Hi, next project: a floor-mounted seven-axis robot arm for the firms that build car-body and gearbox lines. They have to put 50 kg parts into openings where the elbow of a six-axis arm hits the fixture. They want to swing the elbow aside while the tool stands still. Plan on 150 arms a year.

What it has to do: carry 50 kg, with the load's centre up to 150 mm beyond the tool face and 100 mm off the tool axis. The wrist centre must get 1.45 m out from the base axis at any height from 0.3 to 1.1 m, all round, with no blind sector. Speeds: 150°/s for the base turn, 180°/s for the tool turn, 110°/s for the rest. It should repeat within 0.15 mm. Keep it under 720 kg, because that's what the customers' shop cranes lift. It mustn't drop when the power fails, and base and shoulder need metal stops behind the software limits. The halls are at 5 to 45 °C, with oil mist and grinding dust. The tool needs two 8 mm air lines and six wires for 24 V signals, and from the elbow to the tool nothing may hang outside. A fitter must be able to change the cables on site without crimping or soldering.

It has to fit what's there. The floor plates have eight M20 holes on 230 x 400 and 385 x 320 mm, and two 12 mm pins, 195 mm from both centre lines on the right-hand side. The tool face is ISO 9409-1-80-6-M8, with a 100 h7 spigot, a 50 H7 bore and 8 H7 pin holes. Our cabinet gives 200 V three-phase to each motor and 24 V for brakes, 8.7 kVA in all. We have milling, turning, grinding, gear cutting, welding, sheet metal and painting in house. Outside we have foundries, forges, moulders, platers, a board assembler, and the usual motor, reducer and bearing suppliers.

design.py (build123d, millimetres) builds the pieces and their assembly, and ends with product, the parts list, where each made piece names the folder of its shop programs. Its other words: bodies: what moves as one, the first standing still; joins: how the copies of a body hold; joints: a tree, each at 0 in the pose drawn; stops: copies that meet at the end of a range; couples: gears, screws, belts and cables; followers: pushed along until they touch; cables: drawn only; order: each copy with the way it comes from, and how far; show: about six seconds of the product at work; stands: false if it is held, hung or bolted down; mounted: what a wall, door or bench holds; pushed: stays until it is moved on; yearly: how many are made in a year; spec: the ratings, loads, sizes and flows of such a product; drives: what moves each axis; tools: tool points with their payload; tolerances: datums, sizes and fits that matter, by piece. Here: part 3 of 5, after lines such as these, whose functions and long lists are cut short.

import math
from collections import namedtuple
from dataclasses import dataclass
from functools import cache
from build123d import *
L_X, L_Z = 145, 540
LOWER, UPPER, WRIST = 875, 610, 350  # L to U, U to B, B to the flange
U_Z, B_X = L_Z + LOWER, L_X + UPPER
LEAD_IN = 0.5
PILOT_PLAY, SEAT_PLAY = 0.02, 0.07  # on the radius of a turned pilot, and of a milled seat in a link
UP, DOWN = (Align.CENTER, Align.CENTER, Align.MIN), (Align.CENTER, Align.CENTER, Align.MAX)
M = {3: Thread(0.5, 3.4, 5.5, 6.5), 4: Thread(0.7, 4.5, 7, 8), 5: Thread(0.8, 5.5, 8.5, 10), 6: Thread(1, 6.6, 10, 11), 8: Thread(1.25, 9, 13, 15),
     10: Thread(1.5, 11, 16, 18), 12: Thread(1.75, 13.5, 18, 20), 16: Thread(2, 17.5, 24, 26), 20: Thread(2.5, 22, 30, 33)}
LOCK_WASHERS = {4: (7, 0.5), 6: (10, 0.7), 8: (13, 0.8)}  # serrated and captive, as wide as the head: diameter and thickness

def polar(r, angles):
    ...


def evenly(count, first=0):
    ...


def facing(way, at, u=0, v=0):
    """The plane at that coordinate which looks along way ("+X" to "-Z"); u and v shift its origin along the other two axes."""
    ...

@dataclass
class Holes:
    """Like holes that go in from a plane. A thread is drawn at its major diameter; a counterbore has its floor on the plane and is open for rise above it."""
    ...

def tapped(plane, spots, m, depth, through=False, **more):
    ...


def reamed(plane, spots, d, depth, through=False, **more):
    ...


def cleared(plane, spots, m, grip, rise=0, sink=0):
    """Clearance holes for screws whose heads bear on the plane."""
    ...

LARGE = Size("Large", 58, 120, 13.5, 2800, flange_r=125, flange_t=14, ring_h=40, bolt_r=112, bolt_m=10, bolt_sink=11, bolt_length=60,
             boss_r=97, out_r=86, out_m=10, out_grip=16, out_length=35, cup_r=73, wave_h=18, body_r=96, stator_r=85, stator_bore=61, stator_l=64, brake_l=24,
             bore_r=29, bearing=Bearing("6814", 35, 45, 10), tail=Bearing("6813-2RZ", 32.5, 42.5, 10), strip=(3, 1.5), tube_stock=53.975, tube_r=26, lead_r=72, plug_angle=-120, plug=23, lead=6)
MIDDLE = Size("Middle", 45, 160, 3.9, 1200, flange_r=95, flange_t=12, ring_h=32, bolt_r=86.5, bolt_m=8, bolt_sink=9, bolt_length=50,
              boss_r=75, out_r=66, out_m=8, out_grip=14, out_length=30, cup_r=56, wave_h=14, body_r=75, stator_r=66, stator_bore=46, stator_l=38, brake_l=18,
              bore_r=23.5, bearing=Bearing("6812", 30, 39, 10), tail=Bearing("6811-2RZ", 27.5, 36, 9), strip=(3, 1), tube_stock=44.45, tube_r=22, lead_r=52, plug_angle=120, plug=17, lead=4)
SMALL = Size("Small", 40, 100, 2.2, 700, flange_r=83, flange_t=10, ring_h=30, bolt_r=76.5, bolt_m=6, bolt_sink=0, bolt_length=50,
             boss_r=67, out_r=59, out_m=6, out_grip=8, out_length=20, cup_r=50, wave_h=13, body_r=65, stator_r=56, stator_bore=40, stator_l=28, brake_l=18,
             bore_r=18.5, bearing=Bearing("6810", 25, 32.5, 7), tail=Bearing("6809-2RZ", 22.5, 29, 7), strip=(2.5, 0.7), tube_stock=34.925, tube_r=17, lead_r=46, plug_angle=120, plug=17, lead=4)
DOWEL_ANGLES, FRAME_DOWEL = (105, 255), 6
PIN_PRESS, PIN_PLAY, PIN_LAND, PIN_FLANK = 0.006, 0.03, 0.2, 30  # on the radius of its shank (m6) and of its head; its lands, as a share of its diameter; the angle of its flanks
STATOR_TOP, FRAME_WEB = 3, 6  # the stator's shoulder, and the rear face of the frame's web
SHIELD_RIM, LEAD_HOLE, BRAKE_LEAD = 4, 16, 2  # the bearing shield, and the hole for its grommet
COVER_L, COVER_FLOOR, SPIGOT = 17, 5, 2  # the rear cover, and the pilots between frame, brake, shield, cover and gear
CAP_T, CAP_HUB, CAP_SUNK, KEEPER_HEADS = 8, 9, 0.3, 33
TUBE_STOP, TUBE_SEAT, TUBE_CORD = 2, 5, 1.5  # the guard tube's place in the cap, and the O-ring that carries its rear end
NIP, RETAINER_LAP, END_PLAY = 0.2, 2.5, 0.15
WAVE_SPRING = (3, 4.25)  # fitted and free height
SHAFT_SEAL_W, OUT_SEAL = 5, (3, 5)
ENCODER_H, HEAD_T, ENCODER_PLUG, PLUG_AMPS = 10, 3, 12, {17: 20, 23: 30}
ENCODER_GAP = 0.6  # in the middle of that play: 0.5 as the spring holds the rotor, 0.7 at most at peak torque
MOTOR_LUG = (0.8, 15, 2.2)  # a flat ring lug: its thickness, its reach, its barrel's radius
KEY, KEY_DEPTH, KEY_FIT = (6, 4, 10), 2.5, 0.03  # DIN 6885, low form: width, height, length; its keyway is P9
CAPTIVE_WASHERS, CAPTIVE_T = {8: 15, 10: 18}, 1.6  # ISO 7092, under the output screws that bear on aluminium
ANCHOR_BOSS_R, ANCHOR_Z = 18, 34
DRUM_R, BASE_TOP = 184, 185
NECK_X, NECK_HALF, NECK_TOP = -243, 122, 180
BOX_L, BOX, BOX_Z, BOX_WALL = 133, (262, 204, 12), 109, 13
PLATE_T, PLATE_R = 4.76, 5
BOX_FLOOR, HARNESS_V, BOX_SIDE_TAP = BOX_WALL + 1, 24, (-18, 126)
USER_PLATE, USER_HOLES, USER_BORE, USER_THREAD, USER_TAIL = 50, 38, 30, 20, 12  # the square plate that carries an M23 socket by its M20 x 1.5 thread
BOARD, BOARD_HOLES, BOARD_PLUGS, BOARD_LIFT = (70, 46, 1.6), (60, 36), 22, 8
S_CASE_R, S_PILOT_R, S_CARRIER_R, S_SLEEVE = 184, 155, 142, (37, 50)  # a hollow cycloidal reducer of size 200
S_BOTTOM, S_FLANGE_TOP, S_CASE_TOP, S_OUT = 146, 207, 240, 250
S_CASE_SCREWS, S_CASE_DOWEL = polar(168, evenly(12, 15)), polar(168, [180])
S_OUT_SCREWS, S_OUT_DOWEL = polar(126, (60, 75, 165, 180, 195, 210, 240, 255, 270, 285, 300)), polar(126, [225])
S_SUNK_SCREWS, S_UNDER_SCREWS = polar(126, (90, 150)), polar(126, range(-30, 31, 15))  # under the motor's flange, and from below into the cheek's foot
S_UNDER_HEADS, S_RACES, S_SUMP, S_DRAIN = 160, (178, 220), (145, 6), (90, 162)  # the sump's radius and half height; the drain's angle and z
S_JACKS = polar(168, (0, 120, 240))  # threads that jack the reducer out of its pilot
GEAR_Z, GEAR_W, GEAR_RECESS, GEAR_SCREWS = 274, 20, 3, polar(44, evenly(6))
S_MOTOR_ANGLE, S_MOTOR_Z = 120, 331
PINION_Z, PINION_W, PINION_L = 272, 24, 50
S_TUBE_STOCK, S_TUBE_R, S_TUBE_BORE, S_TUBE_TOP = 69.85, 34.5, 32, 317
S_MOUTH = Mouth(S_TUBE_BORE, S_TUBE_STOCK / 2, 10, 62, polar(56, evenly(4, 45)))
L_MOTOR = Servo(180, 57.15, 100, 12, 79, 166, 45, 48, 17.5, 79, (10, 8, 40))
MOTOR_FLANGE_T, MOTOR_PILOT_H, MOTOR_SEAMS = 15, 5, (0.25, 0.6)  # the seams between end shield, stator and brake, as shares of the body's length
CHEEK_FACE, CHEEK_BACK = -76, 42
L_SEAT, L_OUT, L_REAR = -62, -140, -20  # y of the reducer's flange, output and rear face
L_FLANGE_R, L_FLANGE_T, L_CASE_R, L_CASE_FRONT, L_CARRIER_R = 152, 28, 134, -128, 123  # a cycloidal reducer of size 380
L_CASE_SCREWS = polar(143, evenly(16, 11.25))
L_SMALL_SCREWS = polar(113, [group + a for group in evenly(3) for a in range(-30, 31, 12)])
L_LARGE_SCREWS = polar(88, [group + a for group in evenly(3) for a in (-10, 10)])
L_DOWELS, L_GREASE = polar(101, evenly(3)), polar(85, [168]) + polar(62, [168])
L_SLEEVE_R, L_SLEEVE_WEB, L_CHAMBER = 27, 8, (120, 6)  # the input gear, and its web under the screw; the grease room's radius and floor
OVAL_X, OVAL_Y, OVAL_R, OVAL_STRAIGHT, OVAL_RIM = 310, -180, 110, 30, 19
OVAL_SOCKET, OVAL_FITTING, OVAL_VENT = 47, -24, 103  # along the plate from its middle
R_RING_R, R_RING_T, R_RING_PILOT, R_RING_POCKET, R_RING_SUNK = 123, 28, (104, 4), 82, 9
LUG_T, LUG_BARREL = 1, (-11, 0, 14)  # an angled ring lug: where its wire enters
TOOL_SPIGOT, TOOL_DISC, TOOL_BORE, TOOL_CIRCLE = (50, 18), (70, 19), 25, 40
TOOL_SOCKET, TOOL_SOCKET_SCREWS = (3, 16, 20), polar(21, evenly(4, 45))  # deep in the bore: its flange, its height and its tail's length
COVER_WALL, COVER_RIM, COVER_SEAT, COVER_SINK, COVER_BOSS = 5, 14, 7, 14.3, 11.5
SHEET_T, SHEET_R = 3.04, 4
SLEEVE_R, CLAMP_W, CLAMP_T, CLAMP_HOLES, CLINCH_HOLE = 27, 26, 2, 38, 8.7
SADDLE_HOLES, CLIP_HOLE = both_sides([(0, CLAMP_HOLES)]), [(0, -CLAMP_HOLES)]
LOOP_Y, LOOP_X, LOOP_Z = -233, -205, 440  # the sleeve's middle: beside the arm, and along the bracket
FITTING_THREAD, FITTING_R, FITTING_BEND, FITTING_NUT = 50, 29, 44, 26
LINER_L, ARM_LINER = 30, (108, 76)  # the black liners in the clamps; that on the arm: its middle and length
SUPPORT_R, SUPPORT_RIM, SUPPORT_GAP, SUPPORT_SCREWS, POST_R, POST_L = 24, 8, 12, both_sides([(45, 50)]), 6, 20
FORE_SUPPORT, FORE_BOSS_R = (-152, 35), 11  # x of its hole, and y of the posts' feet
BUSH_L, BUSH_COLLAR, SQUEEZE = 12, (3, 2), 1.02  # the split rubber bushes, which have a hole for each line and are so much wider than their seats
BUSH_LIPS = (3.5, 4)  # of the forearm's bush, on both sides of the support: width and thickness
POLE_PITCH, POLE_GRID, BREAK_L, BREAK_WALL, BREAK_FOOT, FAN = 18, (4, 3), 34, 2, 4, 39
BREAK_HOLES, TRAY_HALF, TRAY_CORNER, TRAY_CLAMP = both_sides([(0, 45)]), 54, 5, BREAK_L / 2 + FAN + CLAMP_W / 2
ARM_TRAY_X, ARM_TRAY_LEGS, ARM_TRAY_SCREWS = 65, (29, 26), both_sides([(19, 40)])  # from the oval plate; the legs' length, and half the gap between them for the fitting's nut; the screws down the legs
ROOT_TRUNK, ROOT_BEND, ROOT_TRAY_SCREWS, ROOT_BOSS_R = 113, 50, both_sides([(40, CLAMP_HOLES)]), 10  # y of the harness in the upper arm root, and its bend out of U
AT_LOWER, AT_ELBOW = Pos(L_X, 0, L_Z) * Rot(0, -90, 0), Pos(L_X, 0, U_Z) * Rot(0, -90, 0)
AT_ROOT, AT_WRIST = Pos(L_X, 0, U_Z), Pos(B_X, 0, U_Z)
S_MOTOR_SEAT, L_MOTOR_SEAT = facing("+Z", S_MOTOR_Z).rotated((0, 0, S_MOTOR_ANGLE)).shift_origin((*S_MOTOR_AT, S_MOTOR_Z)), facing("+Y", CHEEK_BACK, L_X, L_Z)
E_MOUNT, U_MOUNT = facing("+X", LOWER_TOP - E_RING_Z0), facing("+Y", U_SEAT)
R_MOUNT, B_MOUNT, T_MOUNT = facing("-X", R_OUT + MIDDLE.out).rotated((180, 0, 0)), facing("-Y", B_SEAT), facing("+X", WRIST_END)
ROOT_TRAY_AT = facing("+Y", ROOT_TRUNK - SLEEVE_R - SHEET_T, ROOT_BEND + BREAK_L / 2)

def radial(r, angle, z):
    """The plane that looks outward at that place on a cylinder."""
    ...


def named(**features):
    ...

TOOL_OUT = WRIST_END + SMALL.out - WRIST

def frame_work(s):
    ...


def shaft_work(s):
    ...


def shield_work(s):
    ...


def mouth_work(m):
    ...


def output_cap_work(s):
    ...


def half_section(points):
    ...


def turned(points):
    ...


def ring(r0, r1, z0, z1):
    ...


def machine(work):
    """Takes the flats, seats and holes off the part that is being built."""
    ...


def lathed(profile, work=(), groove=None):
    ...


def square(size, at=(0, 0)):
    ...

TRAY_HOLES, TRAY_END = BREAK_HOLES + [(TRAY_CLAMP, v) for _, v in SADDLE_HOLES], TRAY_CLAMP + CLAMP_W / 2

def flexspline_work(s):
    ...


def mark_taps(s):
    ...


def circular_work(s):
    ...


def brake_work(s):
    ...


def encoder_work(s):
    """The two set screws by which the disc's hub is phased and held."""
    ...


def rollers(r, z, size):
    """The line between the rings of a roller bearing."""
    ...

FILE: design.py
def make_wave_generator(s):
    """Its front hub is hardened and ground, as the track of the seal in the output cap; its rear hub bears on the front bearing's inner ring."""
    rim, z0, hub, bore, floor = s.cup_r - 1.3, s.wave_top - s.wave_h, s.shaft_r + 3, s.wave_r + PILOT_PLAY, s.shaft_end + NIP
    return lathed([(s.bore_r, floor), (s.bore_r, s.hub_top), (s.track_r, s.hub_top, 1.5), (s.track_r, s.wave_top), (rim, s.wave_top, 0.5), (rim, z0, 0.5), (hub, z0), (hub, s.bearing_top),
                   (bore, s.bearing_top, LEAD_IN), (bore, floor)], [cleared(facing("+Z", s.hub_top), s.wave_screws, 3, s.hub_top - s.shaft_end)])


def make_stator(s):
    r, z0, z1 = s.stator_r - 0.03, STATOR_TOP - s.stator_l, STATOR_TOP
    return lathed([(s.stator_bore, z0 + 3), (s.stator_bore + 3, z0), (r - 3, z0), (r - 3, z0 + 3), (r, z0 + 3), (r, z1), (s.stator_bore + 3, z1), (s.stator_bore, z1 - 3)])


def make_magnet_rotor(s):
    return ring(s.shaft_r + 5.03, s.stator_bore - 0.7, s.collar, STATOR_TOP - 3)


def make_bearing_outer(b):
    return ring(b.bore + 3.5, b.r, 0, b.w)


def make_bearing_inner(b):
    return ring(b.bore, b.bore + 3.45, 0, b.w)


def make_wave_spring(s):
    """Four waves. It is drawn 0.2 higher than its room, into the outer ring on which it presses."""
    (width, t), r1 = s.strip, s.tail.r - 0.2
    rise = (WAVE_SPRING[0] + 0.2 - t) / 2
    edges = [Edge.make_spline([(*polar(r, [a])[0], rise - rise * math.cos(math.radians(4 * a))) for a in evenly(32)], periodic=True) for r in (r1 - width, r1)]
    with BuildPart() as spring:
        add(Solid.extrude(Face.make_surface_from_curves(*edges), (0, 0, t)))
    return spring.part


def make_lip_seal(r0, r1, width):
    web = min(1.2, (r1 - r0) / 3)
    return lathed([(r0, width * 0.6), (r0, width * 0.8), (r0 + web, width * 0.9), (r0 + web, web), (r1 - web * 0.8, web), (r1 - web * 0.8, width), (r1, width), (r1, 0), (r0 + web / 3, 0)])


def make_o_ring(bore, cord):
    with BuildPart() as o_ring:
        Torus((bore + cord) / 2, cord / 2)
    return o_ring.part


def make_shaft_seal(s):
    return make_lip_seal(s.track_r, s.seal_r, SHAFT_SEAL_W)


def make_output_seal(s):
    return make_lip_seal(s.boss_r, s.boss_r + OUT_SEAL[0], OUT_SEAL[1])


def make_brake_field(s):
    """Field, coil, springs, armature and back plate; the friction disc runs in the slot."""
    r0, r1, disc, z0, z1 = s.shaft_r + 7.5, s.body_r - 1, s.lead_r - 7, s.brake_back, s.rear
    lip = s.stator_r - PILOT_PLAY
    return lathed([(s.shield_r, z0, LEAD_IN), (s.shield_r, z1 - 7.2), (disc + 0.5, z1 - 7.2), (disc + 0.5, z1 - 3.8), (r0, z1 - 3.8), (r0, z1), (lip - 3, z1), (lip - 3, z1 + SPIGOT), (lip, z1 + SPIGOT), (lip, z1),
                   (r1, z1), (r1, z0)], brake_work(s))


def make_brake_disc(s):
    """Its hub lies between the shaft's collar and the rear bearing's inner ring."""
    bore, hub, z0, z1 = s.shaft_r + 0.01, s.shaft_r + 5, s.hub_end + END_PLAY, s.collar - 3
    with BuildPart() as disc:
        revolve(half_section([(bore, z0), (s.tail.bore + 3.4, z0), (hub, s.rear - 7.5), (hub, s.rear - 7), (s.lead_r - 7, s.rear - 7), (s.lead_r - 7, s.rear - 4), (hub, s.rear - 4), (hub, z1), (bore, z1)]), Axis.Z)
        with Locations((0, 0, z0)):
            Box(s.shaft_r + KEY[1] - KEY_DEPTH + 0.2, KEY[0], z1 - z0, align=(Align.MIN, Align.CENTER, Align.MIN), mode=Mode.SUBTRACT)
    return disc.part


def make_encoder_head(s):
    """A flat reflective head, which lies on the shield under the disc."""
    with BuildPart() as head:
        with BuildSketch(facing("-Z", s.shield_back)):
            Circle(s.shaft_r + 9)
            SlotCenterToCenter(math.dist(*s.head_screws), 10)
            Circle(s.shaft_r + 3, mode=Mode.SUBTRACT)
            with Locations(*s.head_screws):
                Circle(M[3].clear / 2, mode=Mode.SUBTRACT)
        extrude(amount=HEAD_T)
    return head.part


def make_encoder_disc(s):
    """Its hub has a lip that stops on the shaft's end."""
    hub, rim, bore, face = s.shaft_r + 2.5, s.shaft_r + 6, s.encoder_r + PILOT_PLAY, s.shield_back - HEAD_T - ENCODER_GAP
    return lathed([(s.bore_r, s.tail_end - 1), (hub, s.tail_end - 1), (hub, face - 1), (rim, face - 1), (rim, face), (hub, face), (hub, s.shield_back - 1), (bore, s.shield_back - 1, LEAD_IN),
                   (bore, s.tail_end), (s.bore_r, s.tail_end)], encoder_work(s))


def make_key(width, height, length):
    """It lies on x = 0, along z."""
    with BuildPart() as key:
        with BuildSketch(Plane.YZ):
            SlotOverall(length, width, rotation=90)
        extrude(amount=height)
    return key.part


def plug_entry(thread):
    """Where the cable enters an angled plug: x, and the height over the cover."""
    return -thread / 2 - 5, thread / 2 + 2


def make_angled_plug(thread):
    """A screw-in socket with its keyed right-angle plug; the cable leaves toward -x."""
    x, height = plug_entry(thread)
    with BuildPart() as plug:
        Cylinder(thread / 2, COVER_FLOOR, align=DOWN)
        Cylinder(thread / 2 + 1.5, thread + 4, align=UP)
        with Locations(facing("-X", 0, 0, height)):
            Cylinder(thread / 2 - 0.5, -x, align=UP)
    return plug.part


def make_grommet(r, length, lines, collar=False):
    """A split rubber bush for a seat of radius r, from z = 0 downward. It has a hole for each line (diameter, place), which its seat squeezes shut on that line."""
    width, t = BUSH_COLLAR
    top = [(SQUEEZE * r, 0), (r + width, 0), (r + width, t, 0.5), (0, t)] if collar else [(SQUEEZE * r, 0, 0.5), (0, 0)]
    return lathed([(0, -length), (SQUEEZE * r, -length, 0.5), *top], [Holes(facing("+Z", t), [spot], d, length + t, through=True) for d, spot in lines])


def make_lead_grommet(s):
    return make_grommet(LEAD_HOLE / 2, SHIELD_RIM + SPIGOT, s.leads)


def poles():
    """The places of a break connector's modules, row by row from its tray: across, and height."""
    columns, rows = POLE_GRID
    return [(POLE_PITCH * (k - (columns - 1) / 2), POLE_PITCH * (row + 0.5)) for row in range(rows) for k in range(columns)]


def make_break_connector():
    """A frame that stands on z = 0. Each line ends in a small keyed module that clips into it and meets its mate from the other side."""
    columns, rows = POLE_GRID
    with BuildPart() as connector:
        Box(CLAMP_W, columns * POLE_PITCH + 2 * BREAK_WALL, rows * POLE_PITCH + BREAK_WALL, align=UP)
        Box(CLAMP_W, 2 * TRAY_HALF - 2, BREAK_FOOT, align=UP)
        with BuildSketch(Plane.YZ):
            with Locations(*poles()):
                Rectangle(POLE_PITCH - 1, POLE_PITCH - 1)
        extrude(amount=BREAK_L / 2, both=True)
        machine([cleared(facing("+Z", BREAK_FOOT), BREAK_HOLES, 6, BREAK_FOOT)])
    return connector.part


def make_motor_lug():
    """A flat ring lug; its wire enters along -x."""
    t, reach, r = MOTOR_LUG
    with BuildPart() as lug:
        with BuildSketch():
            Circle(4)
            Rectangle(reach - 1, 3, align=(Align.MIN, Align.CENTER))
            Circle(2.15, mode=Mode.SUBTRACT)
        extrude(amount=t)
        with Locations(facing("-X", reach, 0, r + 0.1)):
            Cylinder(r, 8, align=UP)
    return lug.part

def make_earth_lug():
    x, y, top = LUG_BARREL
    with BuildPart() as lug:
        with BuildSketch():
            Circle(6)
            Rectangle(-x, 6, align=(Align.MAX, Align.CENTER))
            Circle(3.2, mode=Mode.SUBTRACT)
        extrude(amount=LUG_T)
        with Locations((x, y, 0)):
            Cylinder(3, top, align=UP)
    return lug.part


def make_clinch_nut():
    return lathed([(3, -0.9), (CLINCH_HOLE / 2, -0.9), (CLINCH_HOLE / 2, 0), (5.5, 0), (5.5, 4), (3, 4)])


S_CASE_WORK = named(screws=cleared(facing("+Z", S_FLANGE_TOP), S_CASE_SCREWS, 12, S_FLANGE_TOP - BASE_TOP), dowel=reamed(facing("-Z", BASE_TOP), S_CASE_DOWEL, 10, 10),
                    jacks=tapped(facing("+Z", S_FLANGE_TOP), S_JACKS, 10, S_FLANGE_TOP - BASE_TOP, True), drain=tapped(radial(S_PILOT_R - 0.5, *S_DRAIN), [(0, 0)], 10, S_PILOT_R - S_SUMP[0], True, rise=1))
S_CARRIER_WORK = named(screws=tapped(facing("+Z", S_OUT), S_OUT_SCREWS + S_SUNK_SCREWS, 12, 25), dowel=reamed(facing("+Z", S_OUT), S_OUT_DOWEL, 10, 10),
                       under=cleared(facing("-Z", S_UNDER_HEADS), S_UNDER_SCREWS, 12, S_OUT - S_UNDER_HEADS, S_UNDER_HEADS - S_BOTTOM), mouth=tapped(facing("-Z", S_BOTTOM), S_MOUTH.screws, 3, 6))
S_SLEEVE_WORK = named(screws=tapped(facing("+Z", GEAR_Z + GEAR_RECESS), GEAR_SCREWS, 5, 11))
L_FRONT, L_TOP, L_BACK = L_SEAT - L_CASE_FRONT, L_SEAT - L_OUT, L_SEAT - L_REAR  # along the reducer, from its flange
L_CARRIER_WORK = named(small=tapped(facing("+Z", L_TOP), L_SMALL_SCREWS, 10, 21), large=tapped(facing("+Z", L_TOP), L_LARGE_SCREWS, 16, 28), dowel=reamed(facing("+Z", L_TOP), L_DOWELS[:1], 8, 8),
                       grease=Holes(facing("+Z", L_TOP), L_GREASE, 8, L_TOP - L_BACK, through=True))
BIG_SEAL, S_TUBE_SEAL, S_TUBE_SEAL_Z = (7, 8), (69, 3), S_BOTTOM + 5


def make_s_case():
    """It has a lip seal at each end, and over the lower one a sump with the drain."""
    r, seal, (sump, half), z = S_CARRIER_R + 0.1, S_CARRIER_R + BIG_SEAL[0], S_SUMP, S_DRAIN[1]
    return lathed([(seal, S_BOTTOM), (seal, S_BOTTOM + BIG_SEAL[1]), (r + 1, S_BOTTOM + BIG_SEAL[1]), (r + 1, z - half), (sump, z - half), (sump, z + half), (r, z + half),
                   *rollers(r, S_RACES[0], 7), *rollers(r, S_RACES[1], 7), (r, S_CASE_TOP - BIG_SEAL[1]), (seal, S_CASE_TOP - BIG_SEAL[1]), (seal, S_CASE_TOP),
                   (S_PILOT_R + 2, S_CASE_TOP, 1), (S_PILOT_R + 2, S_FLANGE_TOP), (S_CASE_R, S_FLANGE_TOP, 1), (S_CASE_R, BASE_TOP), (S_PILOT_R, BASE_TOP), (S_PILOT_R, S_BOTTOM, 1)], S_CASE_WORK)


def make_s_carrier():
    r, bore, tube, groove = S_CARRIER_R, S_SLEEVE[1] + 0.1, S_TUBE_STOCK / 2 + 0.2, S_TUBE_STOCK / 2 + 0.8 * S_TUBE_SEAL[1]
    return lathed([(tube, S_BOTTOM), (r, S_BOTTOM, 1), *rollers(r, S_RACES[0], 7), *rollers(r, S_RACES[1], 7), (r, S_OUT, 1), (bore, S_OUT), *rollers(bore, 235, 5)[::-1], *rollers(bore, 175, 5)[::-1], (bore, S_BOTTOM + 10),
                   (tube, S_BOTTOM + 10, 1), (tube, S_TUBE_SEAL_Z + 2), (groove, S_TUBE_SEAL_Z + 2), (groove, S_TUBE_SEAL_Z - 2), (tube, S_TUBE_SEAL_Z - 2)], S_CARRIER_WORK)


def make_s_sleeve():
    r0, r1 = S_SLEEVE
    return lathed([(r0, S_BOTTOM + 14), (r1, S_BOTTOM + 14), *rollers(r1, 175, 5), *rollers(r1, 235, 5), (r1, GEAR_Z + GEAR_RECESS, 0.5), (r0, GEAR_Z + GEAR_RECESS)], S_SLEEVE_WORK)


def make_l_case():
    r, seal = L_CARRIER_R + 0.1, L_CARRIER_R + BIG_SEAL[0]
    return lathed([(r, L_BACK), *rollers(r, -26, 6), *rollers(r, 44, 6), (r, L_FRONT - BIG_SEAL[1]), (seal, L_FRONT - BIG_SEAL[1]), (seal, L_FRONT), (L_CASE_R, L_FRONT, 0.5), (L_CASE_R, L_FLANGE_T),
                   (L_FLANGE_R, L_FLANGE_T, 0.5), (L_FLANGE_R, 0, 0.5), (L_CASE_R, 0), (L_CASE_R, L_BACK, 1)], [cleared(facing("+Z", L_FLANGE_T), L_CASE_SCREWS, 10, L_FLANGE_T)])


def make_l_carrier():
    r, bore = L_CARRIER_R, L_SLEEVE_R + 0.5
    return lathed([(bore, L_BACK), (r, L_BACK, 1), *rollers(r, -26, 6), *rollers(r, 44, 6), (r, L_TOP, 1), (10, L_TOP), (10, 24), (bore, 24)], L_CARRIER_WORK)


def make_l_input_gear():
    """It is carried by the motor's shaft alone, and floats between the reducer's spur gears. z runs from the motor's flange."""
    r, end, m = L_SLEEVE_R, CHEEK_BACK - L_SEAT + 20, L_MOTOR
    with BuildPart() as gear:
        revolve(half_section([(m.shaft_r + 0.01, 30, 1), (r, 30, 1), (r, end, 1), (0, end), (0, m.shaft_l), (m.shaft_r + 0.01, m.shaft_l)]), Axis.Z)
        machine([cleared(facing("+Z", m.shaft_l + L_SLEEVE_WEB), [(0, 0)], 8, L_SLEEVE_WEB, end - m.shaft_l - L_SLEEVE_WEB)])
        with Locations((0, 0, 30)):
            Box(m.shaft_r + 3.3, m.key[0], m.shaft_l - 30, align=(Align.MIN, Align.CENTER, Align.MIN), mode=Mode.SUBTRACT)
    return gear.part


def servo_plugs(m):
    """Where the power and the encoder cable enter a motor."""
    return [(-m.body_r - 11, y, 54 - m.body_l) for y in (-10, 20)]


def servo_key(m):
    return Pos(m.shaft_r + 3 - m.key[1], 0, m.shaft_l - 4 - m.key[2] / 2)


def make_servo_case(m):
    with BuildPart() as case:
        with BuildSketch():
            RectangleRounded(m.flange, m.flange, m.flange / 12)
            with Locations(*polar(m.bolt_r, evenly(4, 45))):
                Circle(M[m.bolt_m].clear / 2, mode=Mode.SUBTRACT)
        extrude(amount=-MOTOR_FLANGE_T)
        Cylinder(m.pilot, MOTOR_PILOT_H, align=UP)
        with BuildSketch():
            Circle(m.body_r)
            for turn in (45, 135):
                RectangleRounded(2 * m.body_r + 5, 12, 2, rotation=turn)
            with Locations((m.body_r - 2, 0.63 * m.body_r)):  # the duct for the brake's leads
                Rectangle(0.4 * m.body_r, 0.3 * m.body_r, align=Align.MAX)
        body = extrude(amount=-m.body_l).faces().sort_by(Axis.Z)[0]
        for share in MOTOR_SEAMS:
            with BuildSketch(Plane.XY.offset(-share * m.body_l)):
                Circle(m.flange)
                add(offset(body.moved(Pos(0, 0, m.body_l)), -0.8, mode=Mode.PRIVATE), mode=Mode.SUBTRACT)
            extrude(amount=1, mode=Mode.SUBTRACT)
        revolve(half_section([(0, -m.body_l), (m.cap_r, -m.body_l), (m.cap_r, -m.body_l - m.cap_l, 4), (0, -m.body_l - m.cap_l)]), Axis.Z)
        for (x, y, z), width in zip(servo_plugs(m), (30, 18)):
            with Locations((x + 6, y, z)):
                Box(34, width, 44, align=DOWN)
        revolve(half_section([(0, MOTOR_PILOT_H), (m.shaft_r + 3.05, MOTOR_PILOT_H), (m.shaft_r + 3.05, -24), (m.body_r / 2 + 1, -24), (m.body_r / 2 + 1, 44 - m.body_l),
                              (m.shaft_r + 0.05, 44 - m.body_l), (m.shaft_r + 0.05, -m.body_l), (0, -m.body_l)]), Axis.Z, mode=Mode.SUBTRACT)
    return case.part


def servo_shaft_work(m):
    return named(end=tapped(facing("+Z", m.shaft_l), [(0, 0)], 8, 19))


def make_servo_shaft(m):
    r, shoulder, rotor = m.shaft_r, S_MOTOR_Z - PINION_Z - PINION_L, m.body_r / 2
    with BuildPart() as shaft:
        revolve(half_section([(0, m.shaft_l), (r, m.shaft_l, 1), (r, shoulder), (r + 3, shoulder), (r + 3, -24.2), (rotor, -24.2), (rotor, 44.2 - m.body_l), (r, 44.2 - m.body_l), (r, 1 - m.body_l), (0, 1 - m.body_l)]), Axis.Z)
        machine(servo_shaft_work(m))
        add(make_key(m.key[0] - KEY_FIT, *m.key[1:]).moved(servo_key(m)), mode=Mode.SUBTRACT)
    return shaft.part


def make_cap_screw(m, length):
    with BuildPart() as screw:
        revolve(half_section([(0, -length), (m / 2, -length, min(0.6, 0.12 * m)), (m / 2, 0), (M[m].head / 2, 0), (M[m].head / 2, m, m / 10), (0, m)]), Axis.Z)
        with BuildSketch(Plane.XY.offset(m)):
            RegularPolygon({3: 2.5, 4: 3, 5: 4, 6: 5, 8: 6, 10: 8, 12: 10, 16: 14, 20: 17}[m] / 2, 6, major_radius=False)
        extrude(amount=-0.55 * m, mode=Mode.SUBTRACT)
    return screw.part


def make_washer_screw(s):
    """An output screw with its captive washer, which stands on z = 0."""
    with BuildPart() as screw:
        add(make_cap_screw(s.out_m, s.out_length).moved(Pos(0, 0, CAPTIVE_T)))
        Cylinder(CAPTIVE_WASHERS[s.out_m] / 2, CAPTIVE_T, align=UP)
    return screw.part


def make_locking_screw(m, length):
    """A cap screw with its captive locking washer, which is conical and stands on z = 0."""
    d, t = LOCK_WASHERS[m]
    with BuildPart() as screw:
        add(make_cap_screw(m, length).moved(Pos(0, 0, t)))
        Cone(d / 2, d / 2 - t / 2, t, align=UP)
    return screw.part


def make_set_screw(m, length):
    with BuildPart() as screw:
        revolve(half_section([(0, -length), (m / 2, -length, min(0.6, 0.12 * m)), (m / 2, 0), (0, 0)]), Axis.Z)
        with BuildSketch():
            RegularPolygon(min(m / 4, 5), 6, major_radius=False)
        extrude(amount=-min(0.39 * m, length / 2), mode=Mode.SUBTRACT)
    return screw.part


def make_diamond_pin(d):
    """Its round shank stands on z = 0. The head under it is relieved, so that only two lands on y bear."""
    shank, head, land, slope = d / 2 + PIN_PRESS, d / 2 - PIN_PLAY, PIN_LAND * d / 2, math.tan(math.radians(PIN_FLANK))
    reach = math.sqrt(head ** 2 - land ** 2) + land / slope
    with BuildPart() as pin:
        revolve(half_section([(0, -d), (head, -d, d / 10), (head, 0), (shank, 0), (shank, d, d / 10), (0, d)]), Axis.Z)
        with BuildSketch():
            Circle(d)
            Polygon((reach * slope, 0), (0, reach), (-reach * slope, 0), (0, -reach), align=None, mode=Mode.SUBTRACT)
        extrude(amount=-d, mode=Mode.SUBTRACT)
    return pin.part


def make_anchor_bolt():
    return make_cap_screw(20, ANCHOR_Z + 3)


def make_anchor_washer():
    return ring(10.5, 18.5, 0, 3)


def make_saddle_clamp():
    """It stands on z = 0, round a sleeve that runs along x."""
    with BuildPart() as clamp:
        with BuildSketch(Plane.YZ):
            with Locations((0, SLEEVE_R)):
                Circle(SLEEVE_R + CLAMP_T)
            Rectangle(2 * (SLEEVE_R + CLAMP_T), SLEEVE_R, align=(Align.CENTER, Align.MIN))
            Rectangle(2 * CLAMP_HOLES + 18, CLAMP_T, align=(Align.CENTER, Align.MIN))
            with Locations((0, SLEEVE_R)):
                Circle(SLEEVE_R, mode=Mode.SUBTRACT)
                Rectangle(2 * SLEEVE_R, 2 * SLEEVE_R, align=(Align.CENTER, Align.MAX), mode=Mode.SUBTRACT)
        extrude(amount=CLAMP_W / 2, both=True)
        machine([cleared(facing("+Z", CLAMP_T), SADDLE_HOLES, 6, CLAMP_T)])
    return clamp.part


def make_pipe_clip():
    """It lies as the saddle clamp does, with one foot."""
    with BuildPart() as clip:
        with BuildSketch(Plane.YZ):
            Rectangle(CLAMP_HOLES + 9, CLAMP_T, align=(Align.MAX, Align.MIN))
            with Locations((0, SLEEVE_R + 1)):
                Circle(SLEEVE_R + 0.9)
                Circle(SLEEVE_R, mode=Mode.SUBTRACT)
        extrude(amount=CLAMP_W / 2, both=True)
        machine([cleared(facing("+Z", CLAMP_T), CLIP_HOLE, 6, CLAMP_T)])
    return clip.part


def make_elbow_fitting():
    """A 90 degree conduit fitting: its thread points to -z, its nut to -x."""
    bore, neck = FITTING_THREAD / 2 - 3, OVAL_Y - PLATE_T - LOOP_Y - FITTING_BEND
    mouth = facing("-X", -FITTING_BEND, 0, neck + FITTING_BEND)
    with BuildPart() as fitting:
        revolve(half_section([(bore, -14), (FITTING_THREAD / 2, -14, 0.6), (FITTING_THREAD / 2, 0), (FITTING_R + 4, 0), (FITTING_R + 4, 3, 1), (FITTING_R, 3), (FITTING_R, neck), (bore, neck)]), Axis.Z)
        with BuildSketch(Plane.XY.offset(neck)):
            Circle(FITTING_R)
            Circle(bore, mode=Mode.SUBTRACT)
        revolve(axis=Axis((-FITTING_BEND, 0, neck), (0, -1, 0)), revolution_arc=90)
        with BuildSketch(mouth):
            RegularPolygon(FITTING_R + 6, 8, major_radius=False, rotation=22.5)
        extrude(amount=FITTING_NUT)
        add(ring(FITTING_R - 2, FITTING_R + 4, -9, -3).moved(mouth.location))
        add(turned([(0, 0), (bore, 0), (SLEEVE_R, 6), (SLEEVE_R, FITTING_NUT), (0, FITTING_NUT)]).moved(mouth.location), mode=Mode.SUBTRACT)
    return fitting.part


def make_nut(thread, flats, height):
    with BuildPart() as nut:
        with BuildSketch():
            RegularPolygon(flats / 2, 6, major_radius=False)
            Circle(thread / 2, mode=Mode.SUBTRACT)
        extrude(amount=height)
    return nut.part


def make_post():
    return ring(3.2, POST_R, 0, POST_L)


def make_user_socket():
    """An M23 socket for a single hole, with its cap."""
    r = USER_THREAD / 2
    return lathed([(0, -USER_TAIL), (r, -USER_TAIL, 0.6), (r, 0), (14, 0), (14, 4, 0.5), (11.5, 4), (11.5, 8), (13, 8, 0.5), (13, 20, 2), (0, 20)])


def make_tool_socket():
    """A flanged socket with two air ports, which shut when the tool's plug is out, and the signal poles between them. Its tail takes the two tubes in push-in ports and the tool cable by a plug."""
    (t, height, tail), flange, r = TOOL_SOCKET, TOOL_BORE - 0.5, SMALL.tube_bore - 0.5
    return lathed([(0, -tail), (r, -tail, 1), (r, 0), (flange, 0), (flange, t, 0.5), (16, t), (16, height, 1), (0, height)],
                  [cleared(facing("+Z", t), TOOL_SOCKET_SCREWS, 3, t), Holes(facing("+Z", height), polar(9.5, (0, 180)), 8, 8), Holes(facing("+Z", height), polar(7, evenly(6, 30)), 1.5, 6)])


def make_cabinet_connector(housing):
    """A bulkhead housing with its insert, hood and locking lever."""
    length = housing.screws[1]
    with BuildPart() as plug:
        with BuildSketch():
            RectangleRounded(43, length + 10, 4)
            with Locations(*square(housing.screws)):
                Circle(M[4].clear / 2, mode=Mode.SUBTRACT)
        extrude(amount=4)
        with BuildSketch():
            RectangleRounded(housing.cutout[0] - 1, housing.cutout[1] - 1, 3)
        extrude(amount=-14)
        with BuildSketch(Plane.XY.offset(4)):
            RectangleRounded(43, length - 11, 5)
        extrude(amount=58)
        fillet(edges().group_by(Axis.Z)[-1], 4)
        with BuildSketch(Plane.YZ):
            with Locations((20, 38)):
                SlotCenterToCenter(42, 14, rotation=65)
        extrude(amount=25, both=True)
        with Locations((0, 14, 60)):
            Cylinder(17, 34, align=UP)
    return plug.part


def make_air_inlet():
    """A bulkhead union, PT3/8 outside with its plug, and a push-in end for an 8 mm tube."""
    with BuildPart() as inlet:
        with BuildSketch():
            RegularPolygon(13.5, 6, major_radius=False)
        extrude(amount=13)
        revolve(half_section([(0, -22), (8, -22, 1), (8, -12), (11, -12, 0.6), (11, 0), (8.3, 1), (8.3, 16, 1), (0, 16)]), Axis.Z)
    return inlet.part


def make_spacer():
    with BuildPart() as spacer:
        with BuildSketch():
            RegularPolygon(2.75, 6, major_radius=False)
        extrude(amount=BOARD_LIFT)
        Cylinder(1.5, 4, align=DOWN)
        with Locations((0, 0, BOARD_LIFT)):
            Cylinder(1.5, 6, align=DOWN, mode=Mode.SUBTRACT)
    return spacer.part


def make_cell_holder():
    with BuildPart() as holder:
        Box(76, 17, 2, align=UP)
        Box(56, 17, 12, align=UP)
        with Locations((0, 0, 2)):
            Box(50.3, 14.3, 12, align=UP, mode=Mode.SUBTRACT)
        machine([cleared(facing("+Z", 2), [(-34, 0), (34, 0)], 3, 2)])
    return holder.part


def make_cell():
    return lathed([(0, 0), (7.15, 0, 0.4), (7.15, 49.1, 0.4), (2.55, 49.1), (2.55, 50.3), (0, 50.3)])


# ================================================================ the pieces, their copies, and the order in which they go together
# Screws are class 12.9 and are set with medium threadlocker; in aluminium they get 60 % of their full torque. The output screws on captive washers get 25 kN (M10) and 16 kN (M8).
# The fixed faces that close a grease room (turret on S carrier, lower arm on L carrier, L case, both motor flanges, frame on flexspline, wave generator on shaft) and the covers' rims take liquid gasket, which is not drawn
PAINT, BLUE, EARTH, SLEEVE = "#c9cec1 paint", "#1f2c96 paint", "#9ac41f plastic", "#4a444e fabric"
FLAKE = "zinc flake steel"  # on the cap screws: at class 12.9, electroplating would leave hydrogen in them
STOP_STEEL = "structural steel S355"  # tough, so that a crash bends the stop and does not break it
IRON, CAST_ALUMINIUM, STEEL, ALUMINIUM = "ductile iron", "aluminium A356", "steel C45", "aluminium 6061-T6"  # the foundry quenches and ages the A356 links to T6 before they are machined
pieces, places, bodies, joins = {}, {}, {"base": []}, []


def made(name, material, finish):
    pieces[name] = {"folder": name.lower().replace(" ", "_"), "material": material, "finish": finish}
    return name


def bought(name, what, grams, finish="steel", material="steel", work=(), threads=()):
    tapped_holes = [{"male": False, "d": h.d, "pitch": h.pitch, "from": h.plane.from_local_coords((*spot, 0)), "to": h.plane.from_local_coords((*spot, -h.depth))}
                    for h in work if h.kind == "tap" for spot in h.spots]
    listed = [{"male": male, "d": d, "pitch": pitch, "from": [0, 0, z0], "to": [0, 0, z1]} for male, d, pitch, z0, z1 in threads]
    pieces[name] = {"bought": what, "grams": grams, "finish": finish, "material": material, **({"threads": tapped_holes + listed} if tapped_holes + listed else {})}
    return name


def standard(name, what, finish="zinc steel"):
    pieces[name] = {"bought": what, "finish": finish}
    return name


def put(piece, body, place=Location(), into=None, how="press"):
    """Adds a copy to a body, joined to the copy into; gives its name."""
    places.setdefault(piece, []).append(place)
    copy = f"{piece}-{len(places[piece])}"
    bodies.setdefault(body, []).append(copy)
    if into:
        joins.append([copy, into, how])
    return copy


def step(copies, frame, travel, way=(0, 0, 1)):
    """The copies come from that way in the frame."""
    return {"put": copies if isinstance(copies, list) else [copies], "from": [round(v, 6) for v in Plane(frame).from_local_coords(way) - frame.position], "travel": travel}


def group(name, first, *steps):
    return {"group": name, "steps": [{"put": first if isinstance(first, list) else [first]}, *steps]}


def screws(m, length, body, frame, holes, lift=0, paint=None):
    """The step that drives cap screws into these holes; their heads bear lift over the holes' plane."""
    kind = {None: "Screw", PAINT: "Painted screw", BLUE: "Cover screw"}[paint]
    piece, face = standard(f"{kind} M{m}x{length}", f"ISO4762 M{m}x{length}", paint or FLAKE), frame * holes.plane.offset(lift).location
    return step([put(piece, body, face * Pos(*spot)) for spot in holes.spots], face, length + 2)


def locking_screws(m, length, body, frame, holes, lift=0, paint=None):
    """The same for screws that clamp thin sheet. They stretch too little to stay tight, so each has a locking washer."""
    (d, t), face = LOCK_WASHERS[m], frame * holes.plane.offset(lift).location
    piece = bought(f"{'Painted locking' if paint else 'Locking'} screw M{m}x{length}", f"cap screw M{m} x {length}, 12.9, zinc flake, with captive serrated locking washer {d} x {t}",
                   round(m * m * (length + 3 * m) / 180, 1), paint or FLAKE, threads=[(True, m, M[m].pitch, 0, t - length)])
    return step([put(piece, body, face * Pos(*spot)) for spot in holes.spots], face, length + 2)


def output_screws(s, body, frame, holes):
    """The step that screws an aluminium link to an actuator's output; captive washers spread the heads' load."""
    m, face = s.out_m, frame * holes.plane.location
    piece = bought(f"Washer screw M{m}x{s.out_length}", f"cap screw M{m} x {s.out_length}, 12.9, zinc flake, with captive hardened washer {CAPTIVE_WASHERS[m]} x {CAPTIVE_T}", round(m ** 3 / 30), FLAKE,
                   threads=[(True, m, M[m].pitch, 0, CAPTIVE_T - s.out_length)])
    return step([put(piece, body, face * Pos(*spot)) for spot in holes.spots], face, s.out_length + 2)


def from_both_sides(screwing, lift, k):
    """The same screws in two steps: each comes sideways along axis k, from the side on which it stands, and then goes in."""
    spot = lambda copy: tuple(places[copy.rpartition("-")[0]][int(copy.rpartition("-")[2]) - 1].position)[k]
    middle = sum(map(spot, screwing["put"])) / len(screwing["put"])
    return [{"put": [copy for copy in screwing["put"] if side * (spot(copy) - middle) > 0], "path": [[lift * v for v in screwing["from"]], [200 * side * (i == k) for i in range(3)]]} for side in (1, -1)]


def dowels(body, frame, holes, into):
    """The step that presses diamond pins into these holes by their shanks, with their lands square to the radius from the pilot."""
    d, face = holes.d, frame * holes.plane.location
    piece = bought(f"Diamond pin {d}", f"diamond locating pin {d} x {2 * d}, hardened, shank m6", round(d ** 3 / 100))
    return step([put(piece, body, face * Plane((x, y, 0), x_dir=(x, y, 0), z_dir=(0, 0, -1)).location, into) for x, y in holes.spots], face, d + 2)


def link_dowel(s, at, body, link):
    """The step that presses the dowel for an actuator's frame into its link."""
    return dowels(body, at, reamed(Plane.XY, s.link_dowel, FRAME_DOWEL, FRAME_DOWEL), link)


def pinned(link, s, at, body, travel, *pressing):
    """The steps that press a link's pins in on the bench, so that no bearing takes the force, and set the link on an actuator's output."""
    clock = reamed(facing("-Z", s.out), [(x, -y) for x, y in s.out_pin], s.out_m, s.out_m)
    return [group(link, link, dowels(body, at, clock, link), *pressing), step(f"@{link}", at, travel)]


def clinch_nuts(body, frame, holes, into):
    face = frame * holes.plane.location
    return step([put(standard("Clinch nut", "CLINCH M6"), body, face * Pos(*spot), into) for spot in holes.spots], face, 8)


def earth_lug(body, frame):
    """A ring lug on a screw of its own, on bare metal."""
    lug = put(bought("Earth lug", "ring lug M6, angled, tinned", 3, "tin", "copper"), body, frame)
    return [step(lug, frame, 10), screws(6, 12, body, frame, cleared(facing("+Z", LUG_T), [(0, 0)], 6, LUG_T))]


def grease_plugs(body, frame, holes):
    face = frame * holes.plane.location
    return step([put(standard(f"Grease plug M{holes.d}", f"ISO4026 M{holes.d}x{holes.d}"), body, face * Pos(*spot)) for spot in holes.spots], face, 24)


def seal(name, r0, r1, width, rubber="NBR"):
    return bought(name, f"radial shaft seal {rubber} {2 * r0:g} x {2 * r1:g} x {width}", round((r1 * r1 - r0 * r0) * width / 200 + 1), "black rubber", f"rubber {rubber}")


def grommet(name, what, r, length):
    return bought(name, f"split rubber {what} {2 * r:g} x {length}, with a hole for each line", math.ceil(r * r * length / 350), "black rubber", "rubber NBR")


def bell_mouth(name, m, body, frame):
    return [step(put(made(f"{name} bell mouth", "acetal (POM)", "white plastic"), body, frame), frame, 10), screws(3, 8, body, frame, mouth_work(m).screws)]


BACK = (0, 0, -1)
joints, couples, drives, leads = [], [], [], []


def hinge(name, on, moves, frame, limits=None, way=1):
    plane = Plane(frame)
    joints.append({"name": name, "type": "hinge", "on": on, "moves": moves, "at": plane.origin, "axis": [round(v * way) for v in plane.z_dir], **({"range": limits} if limits else {})})


def lead(d, finish, body, frame, *stations):
    plane = Plane(frame)
    leads.append({"d": d, "finish": finish, "through": [[body, plane.from_local_coords(at), plane.from_local_coords(way) - plane.origin] for at, way in stations]})


# grams: flexspline, circular spline, wave generator, stator, magnet rotor, brake field, brake disc, front bearing, rear bearing
GRAMS = {"Large": (5900, 3500, 1400, 5000, 2500, 3300, 360, 140, 130), "Middle": (2500, 1600, 620, 1900, 640, 1550, 200, 105, 83), "Small": (1750, 1150, 450, 950, 350, 1000, 140, 52, 40)}
TILTING = {"Large": (2180, 8800), "Middle": (1120, 4200), "Small": (850, 2400)}  # what each gear's output bearing takes running, and at its static rating, N m


def bearing(name, b, grams, fixed, rotor, at, shaft):
    """The outer ring slides in its seat; the inner ring is pressed onto the shaft."""
    what = f"ball bearing {b.name} C3, {2 * b.bore:g} x {2 * b.r:g} x {b.w}"
    return [put(bought(f"{name} outer", what, grams * 0.65), fixed, at), put(bought(f"{name} inner", what, grams * 0.35), rotor, at, shaft)]


def actuator(axis, s, at, fixed, output, rated, peak, speed, ratio_sign=1):
    """The steps that build one hollow actuator on the bench and bolt it into its link, over a dowel. rated is the motor's torque x (ratio + 1) x 0.75."""
    n, rotor, grams = s.name, f"{axis} rotor", GRAMS[s.name]
    gear = f"strain wave reducer, hat type with crossed roller bearing, size {s.gear}, ratio {s.ratio}; tilting moment {TILTING[n][0]} N m running, {TILTING[n][1]} static"
    motor, brake = f"frameless servo motor 200 V {s.watts} W, {s.torque} N m, {2 * s.stator_r} x {s.stator_l}", f"spring-applied brake 24 V, {round(1.5 * s.torque)} N m, bore {2 * s.shaft_r}"
    encoder, lip_seal = f"optical absolute ring encoder 5 V, 20 bit, bore {2 * s.encoder_r:g} H7", seal(f"{n} shaft seal", s.track_r, s.seal_r, SHAFT_SEAL_W, "FKM")
    # Frame, motor and front bearing
    frame = put(made(f"{n} frame", STEEL, PAINT), fixed, at)
    shaft = put(made(f"{n} shaft", STEEL, "steel"), rotor, at)
    oil_seal = put(lip_seal, fixed, at * Pos(0, 0, s.land - SHAFT_SEAL_W), frame)
    stator = put(bought(f"{n} stator", motor, grams[3], "copper"), fixed, at, frame, "glue")
    magnets = put(bought(f"{n} magnet rotor", motor, grams[4], "blackened steel"), rotor, at, shaft, "glue")
    front = bearing(f"{n} bearing", s.bearing, grams[7], fixed, rotor, at * Pos(0, 0, s.bearing_z), shaft)
    retainer = put(made(f"{n} bearing retainer", "mild steel S235", "steel"), fixed, at * Pos(0, 0, s.bearing_top))
    # Brake, rear bearing, and the encoder in a closed room of its own
    key = put(bought("Brake key", "parallel key DIN 6885 {} x {} x {}".format(*KEY), 2), rotor, at * Pos(s.shaft_r - KEY_DEPTH, 0, s.key_z), shaft)
    brakes = [put(bought(f"{n} brake field", brake, grams[5], "blackened steel"), fixed, at), put(bought(f"{n} brake disc", brake, grams[6]), rotor, at)]
    rear = bearing(f"{n} rear bearing", s.tail, grams[8], fixed, rotor, at * Pos(0, 0, s.tail_z), shaft)
    shield, shield_back = put(made(f"{n} bearing shield", STEEL, "steel"), fixed, at), at * facing("-Z", s.shield_back).location
    spring = put(bought(f"{n} wave spring", "wave washer for a bore of {:g}, {} x {}, free height {}".format(2 * s.tail.r, *s.strip, WAVE_SPRING[1]), round(math.prod(s.strip) * s.tail.r / 20), "blackened steel", "spring steel"),
                 fixed, at * Pos(0, 0, s.tail_z - WAVE_SPRING[0]))
    pieces[f"{n} wave spring"]["flexible"] = True
    lead_grommet = put(grommet("Large lead grommet" if s is LARGE else "Lead grommet", "grommet", LEAD_HOLE / 2, SHIELD_RIM + SPIGOT), fixed, shield_back * Pos(*s.lead_hole[0]), shield)
    encoders = [put(bought(f"{n} encoder head", encoder, 30, "green plastic", "PBT-GF30"), fixed, at), put(bought(f"{n} encoder disc", encoder, 35, "aluminium", "aluminium", encoder_work(s)), rotor, at)]
    set_screws = [step(put(standard("Set screw M3x5", "ISO4026 M3x5"), rotor, at * h.plane.location), at * h.plane.location, 8) for h in encoder_work(s)]
    cover, back = put(made(f"{n} rear cover", ALUMINIUM, "aluminium"), fixed, at), at * facing("-Z", s.back).location
    o_ring = put(standard(f"{n} tube seal", f"ORING {2 * s.tube_r}x{TUBE_CORD}", "black rubber"), fixed, at * Pos(0, 0, s.back + COVER_FLOOR / 2))
    plugs = [put(bought(name, f"M{thread} {what}, keyed, socket and angled plug", 3 * thread, "black plastic", "PA6", threads=[(True, thread, 1, 0, -COVER_FLOOR)]), fixed, back * Pos(*spot))
             for (name, thread, what), spot in zip(((f"Motor plug M{s.plug}", s.plug, f"power connector, 6 poles, 630 V {PLUG_AMPS[s.plug]} A"), ("Encoder plug", ENCODER_PLUG, "signal connector, 8 poles")), s.plugs)]
    to_plug = Vector(s.plugs[0]) - Vector(s.earth[0])
    lug_at, cover_screw = back * Plane(s.earth[0], x_dir=to_plug, z_dir=(0, 0, 1)).location, 5 * math.ceil((s.rear - s.back + 6) / 5)
    lug = put(bought("Motor earth lug", "ring lug M4, tinned", 1, "tin", "copper"), fixed, lug_at)
    # Gear and output
    flexspline = put(bought(f"{n} flexspline", gear, grams[0], PAINT, work=mark_taps(s)), fixed, at)
    circular = put(bought(f"{n} circular spline", gear, grams[1], work=circular_work(s)), output, at)
    wave = put(bought(f"{n} wave generator", gear, grams[2]), rotor, at)
    output_seal = put(seal(f"{n} output seal", s.boss_r, s.boss_r + OUT_SEAL[0], OUT_SEAL[1]), fixed, at * facing("-Z", s.ring_top).location, flexspline)
    cap = put(made(f"{n} output cap", ALUMINIUM, "aluminium"), output, at, circular)
    cap_seal = put(lip_seal, output, at * facing("-Z", s.out - CAP_T + SHAFT_SEAL_W).location, cap)
    tube = put(made(f"{n} guard tube", "stainless steel 304", "stainless steel"), output, at, cap, "glue")
    hinge(rotor, fixed, rotor, at)
    couples.append({"follows": rotor, "drive": axis, "ratio": ratio_sign * (s.ratio + 1), "between": [wave, circular], "unit": True})
    drives.append({"joint": axis, "by": [stator, magnets], "rated": rated, "peak": peak, "speed": speed, "brake": True})
    lug_t, reach, barrel = MOTOR_LUG
    for (d, spot), colour, end in zip(s.leads, ("orange", "red"), (STATOR_TOP - s.stator_l, s.brake_back)):
        lead(d, f"{colour} plastic", fixed, back * Pos(*s.lead_hole[0]), ((*spot, -COVER_FLOOR), BACK), ((*spot, s.back - end), BACK))
    lead(1.5, "grey plastic", fixed, back * Rot(0, 0, -s.plug_angle), ((s.lead_r + 3, 0, -COVER_FLOOR), BACK), ((s.shaft_r + 9, 0, HEAD_T / 2 - COVER_L), (-1, 0, 0)))
    lead(3, EARTH, fixed, lug_at, ((reach, 0, barrel), (1, 0, 0)), ((to_plug.length - s.plug / 2 - 1.5, 0, barrel), (1, 0, 0)))
    return [
        group(f"{axis} actuator", frame, step(oil_seal, at, s.land - s.rear + 5, BACK), step(stator, at, 10 - s.rear, BACK),
              group(f"{axis} shaft", shaft, step(magnets, at, s.shaft_end - s.rear), step(key, at, 10, (1, 0, 0))), step(f"@{axis} shaft", at, s.shaft_end - s.rear + 5, BACK),
              step(front, at, s.shaft_end - s.bearing_z + 5), step(retainer, at, 25), screws(3, 10, fixed, at, frame_work(s).retainer, NIP + SHEET_T),
              step(brakes, at, 55, BACK), step(rear, at, 40, BACK),
              group(f"{axis} shield", shield, step(spring, at, 15), step(lead_grommet, shield_back, 10)), step(f"@{axis} shield", at, 35, BACK),
              step(encoders, at, 15, BACK), screws(3, 8, fixed, at, shield_work(s).head, HEAD_T), *set_screws,
              group(f"{axis} cover", cover, step(plugs, back, 10), step(o_ring, back, 10), *bell_mouth(n, s.mouth, fixed, back)), step(f"@{axis} cover", at, 25, BACK),
              screws(4, cover_screw, fixed, back, cleared(Plane.XY, s.cover_screws, 4, COVER_L)), step(lug, back, 10), screws(4, cover_screw, fixed, lug_at, cleared(facing("+Z", lug_t), [(0, 0)], 4, lug_t)),
              dowels(fixed, at, reamed(facing("+Z", s.flange_t), s.gear_dowel, FRAME_DOWEL, s.flange_t), frame),
              step([flexspline, circular, wave], at, s.shaft_end), screws(5, 30, fixed, at, flexspline_work(s).keepers), screws(3, 25, rotor, at, shaft_work(s).wave, s.hub_top - s.shaft_end),
              step(output_seal, at, 20),
              group(f"{axis} tube", cap, step(cap_seal, at, 10, BACK), step(tube, at, 20, BACK)), step(f"@{axis} tube", at, s.out - s.back + 15), grease_plugs(output, at, output_cap_work(s).ports)),
        step(f"@{axis} actuator", at, 85 - s.back), screws(s.bolt_m, s.bolt_length, fixed, at, flexspline_work(s).bolts)]


def servo(axis, m, at, rating, brake, grams):
    """A flanged servo motor on the turret: its case, and its shaft with the key."""
    what = f"servo motor 200 V {rating}, 24 V brake of {brake} N m, absolute encoder, FKM shaft oil seal, flange {m.flange}"
    case, shaft = put(bought(f"{axis} motor", what, grams * 0.75, "black paint"), "turret", at), put(bought(f"{axis} motor shaft", what, grams * 0.25, work=servo_shaft_work(m)), f"{axis} rotor", at)
    hinge(f"{axis} rotor", "turret", f"{axis} rotor", at)
    return [case, shaft], put(bought(f"{axis} motor key", "parallel key DIN 6885 {} x {} x {}".format(*m.key), 20), f"{axis} rotor", at * servo_key(m), shaft)

def cover(name, body, frame, spots):
    return [step(put(made(name, CAST_ALUMINIUM, BLUE), body, frame), frame, 50), screws(5, 16, body, frame, cleared(facing("+Z", COVER_SEAT), spots, 5, COVER_SEAT), paint=BLUE)]


def clamp(body, frame, sheet, liner=None):
    """A clamp round the harness, screwed into clinch nuts behind the sheet: a saddle that squeezes a liner, or without one a clip that guides the sleeve."""
    piece = bought("Saddle clamp", "saddle clamp DIN 1597, 54", 70, PAINT) if liner else bought("Pipe clip", "pipe clip DIN 3016, 54", 45, PAINT)
    driving = locking_screws(6, 2 * math.ceil((CLAMP_T + sheet + 4.5) / 2), body, frame, cleared(facing("+Z", CLAMP_T), SADDLE_HOLES if liner else CLIP_HOLE, 6, CLAMP_T), paint=PAINT)
    from_above = {"put": driving["put"], "path": [[70 * v for v in driving["from"]], [0, 0, 200]]}
    strap = step(put(piece, body, frame, liner, "clamp"), frame, 60)
    return [step(liner, frame, 60), strap, driving] if liner else [strap, from_above]


def user_socket(body, frame):
    """An M23 socket on its square plate."""
    plate = put(made("User plate", "mild steel S235", "zinc steel"), body, frame)
    socket = put(bought("User socket", "M23 signal socket, single hole M20 x 1.5, 17 poles, with cap", 60, "chrome", "zinc", threads=[(True, USER_THREAD, 1.5, 0, -USER_TAIL)]), body, frame * Pos(0, 0, SHEET_T))
    nut = put(bought("Lock nut M20", "lock nut M20 x 1.5", 5, "brass", "brass", threads=[(False, USER_THREAD, 1.5, 0, 3)]), body, frame * Pos(0, 0, -3))
    return [group(plate, plate, step(socket, frame, 15), step(nut, frame, 15, BACK)), step(f"@{plate}", frame, 20), locking_screws(4, 8, body, frame, cleared(facing("+Z", SHEET_T), square(USER_HOLES), 4, SHEET_T))]


def route(corners, across=Vector(0, 1, 0)):
    """Stations along straight runs between corners (body, point, radius): body, point, direction, and the way that lies across the bundle there."""
    spots = [Vector(at) for _, at, _ in corners]
    way = (spots[1] - spots[0]).normalized()
    stations = [[(corners[0][0], spots[0], way, across)]]
    for (body, _, r), here, there in zip(corners[1:-1], spots[1:], spots[2:]):
        onward = (there - here).normalized()
        turn, axis = way.get_angle(onward), Axis((0, 0, 0), way.cross(onward))
        reach = r * math.tan(math.radians(turn / 2))
        stations.append([(body, here - way * reach, way, across), (body, here + onward * reach, onward, across := across.rotate(axis, turn))])
        way = onward
    return stations + [[(corners[-1][0], spots[-1], way, across)]]


def on(frame, *at):
    return Plane(frame).from_local_coords(at)


# The harness's trunk: body, corner, radius
FITTING_Z = L_Z + OVAL_X + OVAL_FITTING
TRUNK = route([
    ("base", (NECK_X - 22, 0, BOX_Z - HARNESS_V), 0), ("base", (0, 0, BOX_Z - HARNESS_V), 55),
    ("turret", (0, 0, 395), 62), ("turret", (LOOP_X, 28, LOOP_Z), 52), ("turret", (LOOP_X, LOOP_Y, LOOP_Z), 52), ("turret", (30, LOOP_Y, 355), 130),
    ("lower arm", (L_X, LOOP_Y, 545), 200), ("lower arm", (L_X, LOOP_Y, FITTING_Z), FITTING_BEND), ("lower arm", (L_X, 0, FITTING_Z), 32),
    ("elbow support", (L_X, 0, 1171), 42), ("elbow support", (L_X, -153, 1266), 60), ("elbow support", (L_X, -153, U_Z), 38),
    ("upper arm root", (L_X, ROOT_TRUNK, U_Z), ROOT_BEND), ("upper arm root", (L_X + 175, ROOT_TRUNK, U_Z), 40), ("upper arm root", (L_X + 234, 0, U_Z), 45),
    ("forearm", (B_X + FORE_SUPPORT[0], 0, U_Z), 33), ("forearm", (B_X + FORE_SUPPORT[0], 126, U_Z), 33), ("forearm", (B_X, 126, U_Z), 36),
    ("wrist", (B_X, -95, U_Z), 32), ("wrist", (B_X + 148, -95, U_Z), 35), ("wrist", (B_X + 168, 0, U_Z), 32), ("flange", (B_X + WRIST + TOOL_OUT + CAP_HUB - TOOL_SOCKET[2], 0, U_Z), 0)])
# Its lines: diameter, place in the bundle, and the last corner of the trunk that each follows
Strand = namedtuple("Strand", "d lie last")
LINES = {"S": Strand(13, (17.5, 6), 1), "S encoder": Strand(5, (13, 17), 1), "L": Strand(13, (13, -13), 1), "L encoder": Strand(5, (21, -4), 1),
         "E": Strand(10, (-6, -15), 7), "E encoder": Strand(5, (0, 16.5), 7), "U": Strand(10, (-15.5, -2), 9), "U encoder": Strand(5, (3, -14.5), 9),
         "R": Strand(7, (-9.5, 8.5), 15), "R encoder": Strand(5, (12, -2.5), 15), "B": Strand(7, (7, 10.5), 15), "B encoder": Strand(5, (-8, -6), 15),
         "T": Strand(7, (-1, 9), 18), "T encoder": Strand(5, (6.5, -5), 18), "red air": Strand(8, (4, 2), 21), "blue air": Strand(8, (-5, 1), 21),
         "tool": Strand(7, (-1, -6.5), 21), "user": Strand(5, (-14.5, -11.5), 7), "earth": Strand(3, (5.5, 16.5), 13)}
# The breaks, by the corner that each follows: its body, the face of its tray, and the line on each of its poles
ARM_TRAY_AT, ROOT_TRAY_FRAME = Plane((L_X, OVAL_Y, FITTING_Z - SLEEVE_R), x_dir=(0, 1, 0), z_dir=(0, 0, -1)).location, AT_ROOT * ROOT_TRAY_AT.location
Break = namedtuple("Break", "body face lines")
ARM_BREAK = Break("lower arm", ARM_TRAY_AT * facing("-Z", 0, ARM_TRAY_X).location, ("T", "R", "U", "B encoder", "earth", "red air", "blue air", "U encoder", "R encoder", "B", "tool", "T encoder"))
ROOT_BREAK = Break("upper arm root", ROOT_TRAY_FRAME * Pos(0, 0, SHEET_T), ("B", "earth", "T", None, "R encoder", "red air", "blue air", "R", "T encoder", "tool", "B encoder", None))
BREAKS = {7: ARM_BREAK, 12: ROOT_BREAK}
# The grips, one or two on each link: the corner that each follows, its seat's radius, its length, and whether it has a collar
GRIPS = {"Base liner": (0, SLEEVE_R, LINER_L, False), "S harness bush": (1, S_TUBE_BORE, BUSH_L, True), "Turret liner": (3, SLEEVE_R, LINER_L, False), "Arm liner": (6, SLEEVE_R, ARM_LINER[1], False),
         "Lower arm liner": (7, SLEEVE_R, CLAMP_W, False), "E harness bush": (8, LARGE.tube_bore, BUSH_L, True), "U harness bush": (11, LARGE.tube_bore, BUSH_L, True),
         "Root liner": (12, SLEEVE_R, CLAMP_W, False), "Forearm bush": (15, SUPPORT_R, BUSH_L, True), "B harness bush": (17, MIDDLE.tube_bore, BUSH_L, True)}


def passing(corner):
    """The diameter and the place of each line in the grip behind that corner."""
    return [line[:2] for name, line in LINES.items() if (name in BREAKS[corner].lines if corner in BREAKS else line.last >= corner)]


def make_grip(name):
    corner, r, length, collar = GRIPS[name]
    return make_grommet(r, length, passing(corner), collar)


def make_forearm_bush():
    """A spool whose groove takes the support's edge, from z = 0 downward. Its lower lip has a lead-in, and a nose in the support's gap keeps it from turning."""
    (corner, r, length, _), (width, t) = GRIPS["Forearm bush"], BUSH_LIPS
    _, _, way, across = TRUNK[corner][-1]
    with BuildPart() as bush:
        revolve(half_section([(0, -length), (r - 1, -length), (r + width, -SHEET_T - t), (r + width, -SHEET_T), (SQUEEZE * r, -SHEET_T), (SQUEEZE * r, 0), (r + width, 0), (r + width, t, 0.5), (0, t)]), Axis.Z)
        with Locations(Plane((0, 0, 0), x_dir=(-across.X, -way.cross(across).X), z_dir=(0, 0, 1))):
            Box(r + SUPPORT_RIM - 1, SUPPORT_GAP, SHEET_T, align=(Align.MIN, Align.CENTER, Align.MAX))
        machine([Holes(facing("+Z", t), [spot], d, length + t, through=True) for d, spot in passing(corner)])
    return bush.part


def grip(name, body, at, into=None):
    """Puts a grip round the trunk, with its far end at that point. It is split, and goes in when the lines have been threaded."""
    corner, r, length, collar = GRIPS[name]
    _, _, way, across = TRUNK[corner][-1]
    return put(grommet(name, "bush" if collar else "liner", r, length), body, Plane(at, x_dir=across, z_dir=way).location, into)


def support(bush, body, frame):
    """The steps that set a harness support with its bush on two posts, which stand on the frame's plane."""
    posts = [put(bought("Post", f"spacer sleeve {2 * POST_R} x 6.4 x {POST_L}", 12, "zinc steel"), body, frame * Pos(*spot)) for spot in SUPPORT_SCREWS]
    plate = put(made("Harness support", "mild steel S235", "zinc steel"), body, frame * Pos(0, 0, POST_L))
    return [step(posts, frame, 25), step(plate, frame, 50), step(grip(bush, body, on(frame, 0, 0, POST_L + SHEET_T), plate), frame, 45)]


def harness_break(b, liner):
    """The steps that screw a break connector to its tray, and clamp the lines behind it."""
    connector = bought("Break connector", "modular in-line connector, frame for 12 keyed clip-in plug and socket modules: power 630 V 30 A with brake pair, screened signal, tube 8", 140, "dark grey plastic", "PA6-GF30")
    return [step(put(connector, b.body, b.face), b.face, 70), screws(6, 12, b.body, b.face, cleared(facing("+Z", BREAK_FOOT), BREAK_HOLES, 6, BREAK_FOOT)),
            *clamp(b.body, b.face * Pos(TRAY_CLAMP, 0), SHEET_T, grip(liner, b.body, on(b.face, TRAY_END, 0, SLEEVE_R)))]


FLOOR = Location()
E_AT, U_AT = AT_LOWER * E_MOUNT.location, AT_ELBOW * U_MOUNT.location
R_AT, B_AT, T_AT = (AT_WRIST * plane.location for plane in (R_MOUNT, B_MOUNT, T_MOUNT))
L_AT, R_RING_AT, TOOL_AT = AT_LOWER * facing("-Y", L_SEAT).location, R_AT * Pos(0, 0, MIDDLE.out - R_RING_SUNK), AT_WRIST * facing("+X", WRIST).location
S_MOTOR_FRAME, L_MOTOR_FRAME = S_MOTOR_SEAT.reverse().location, L_MOTOR_SEAT.reverse().location
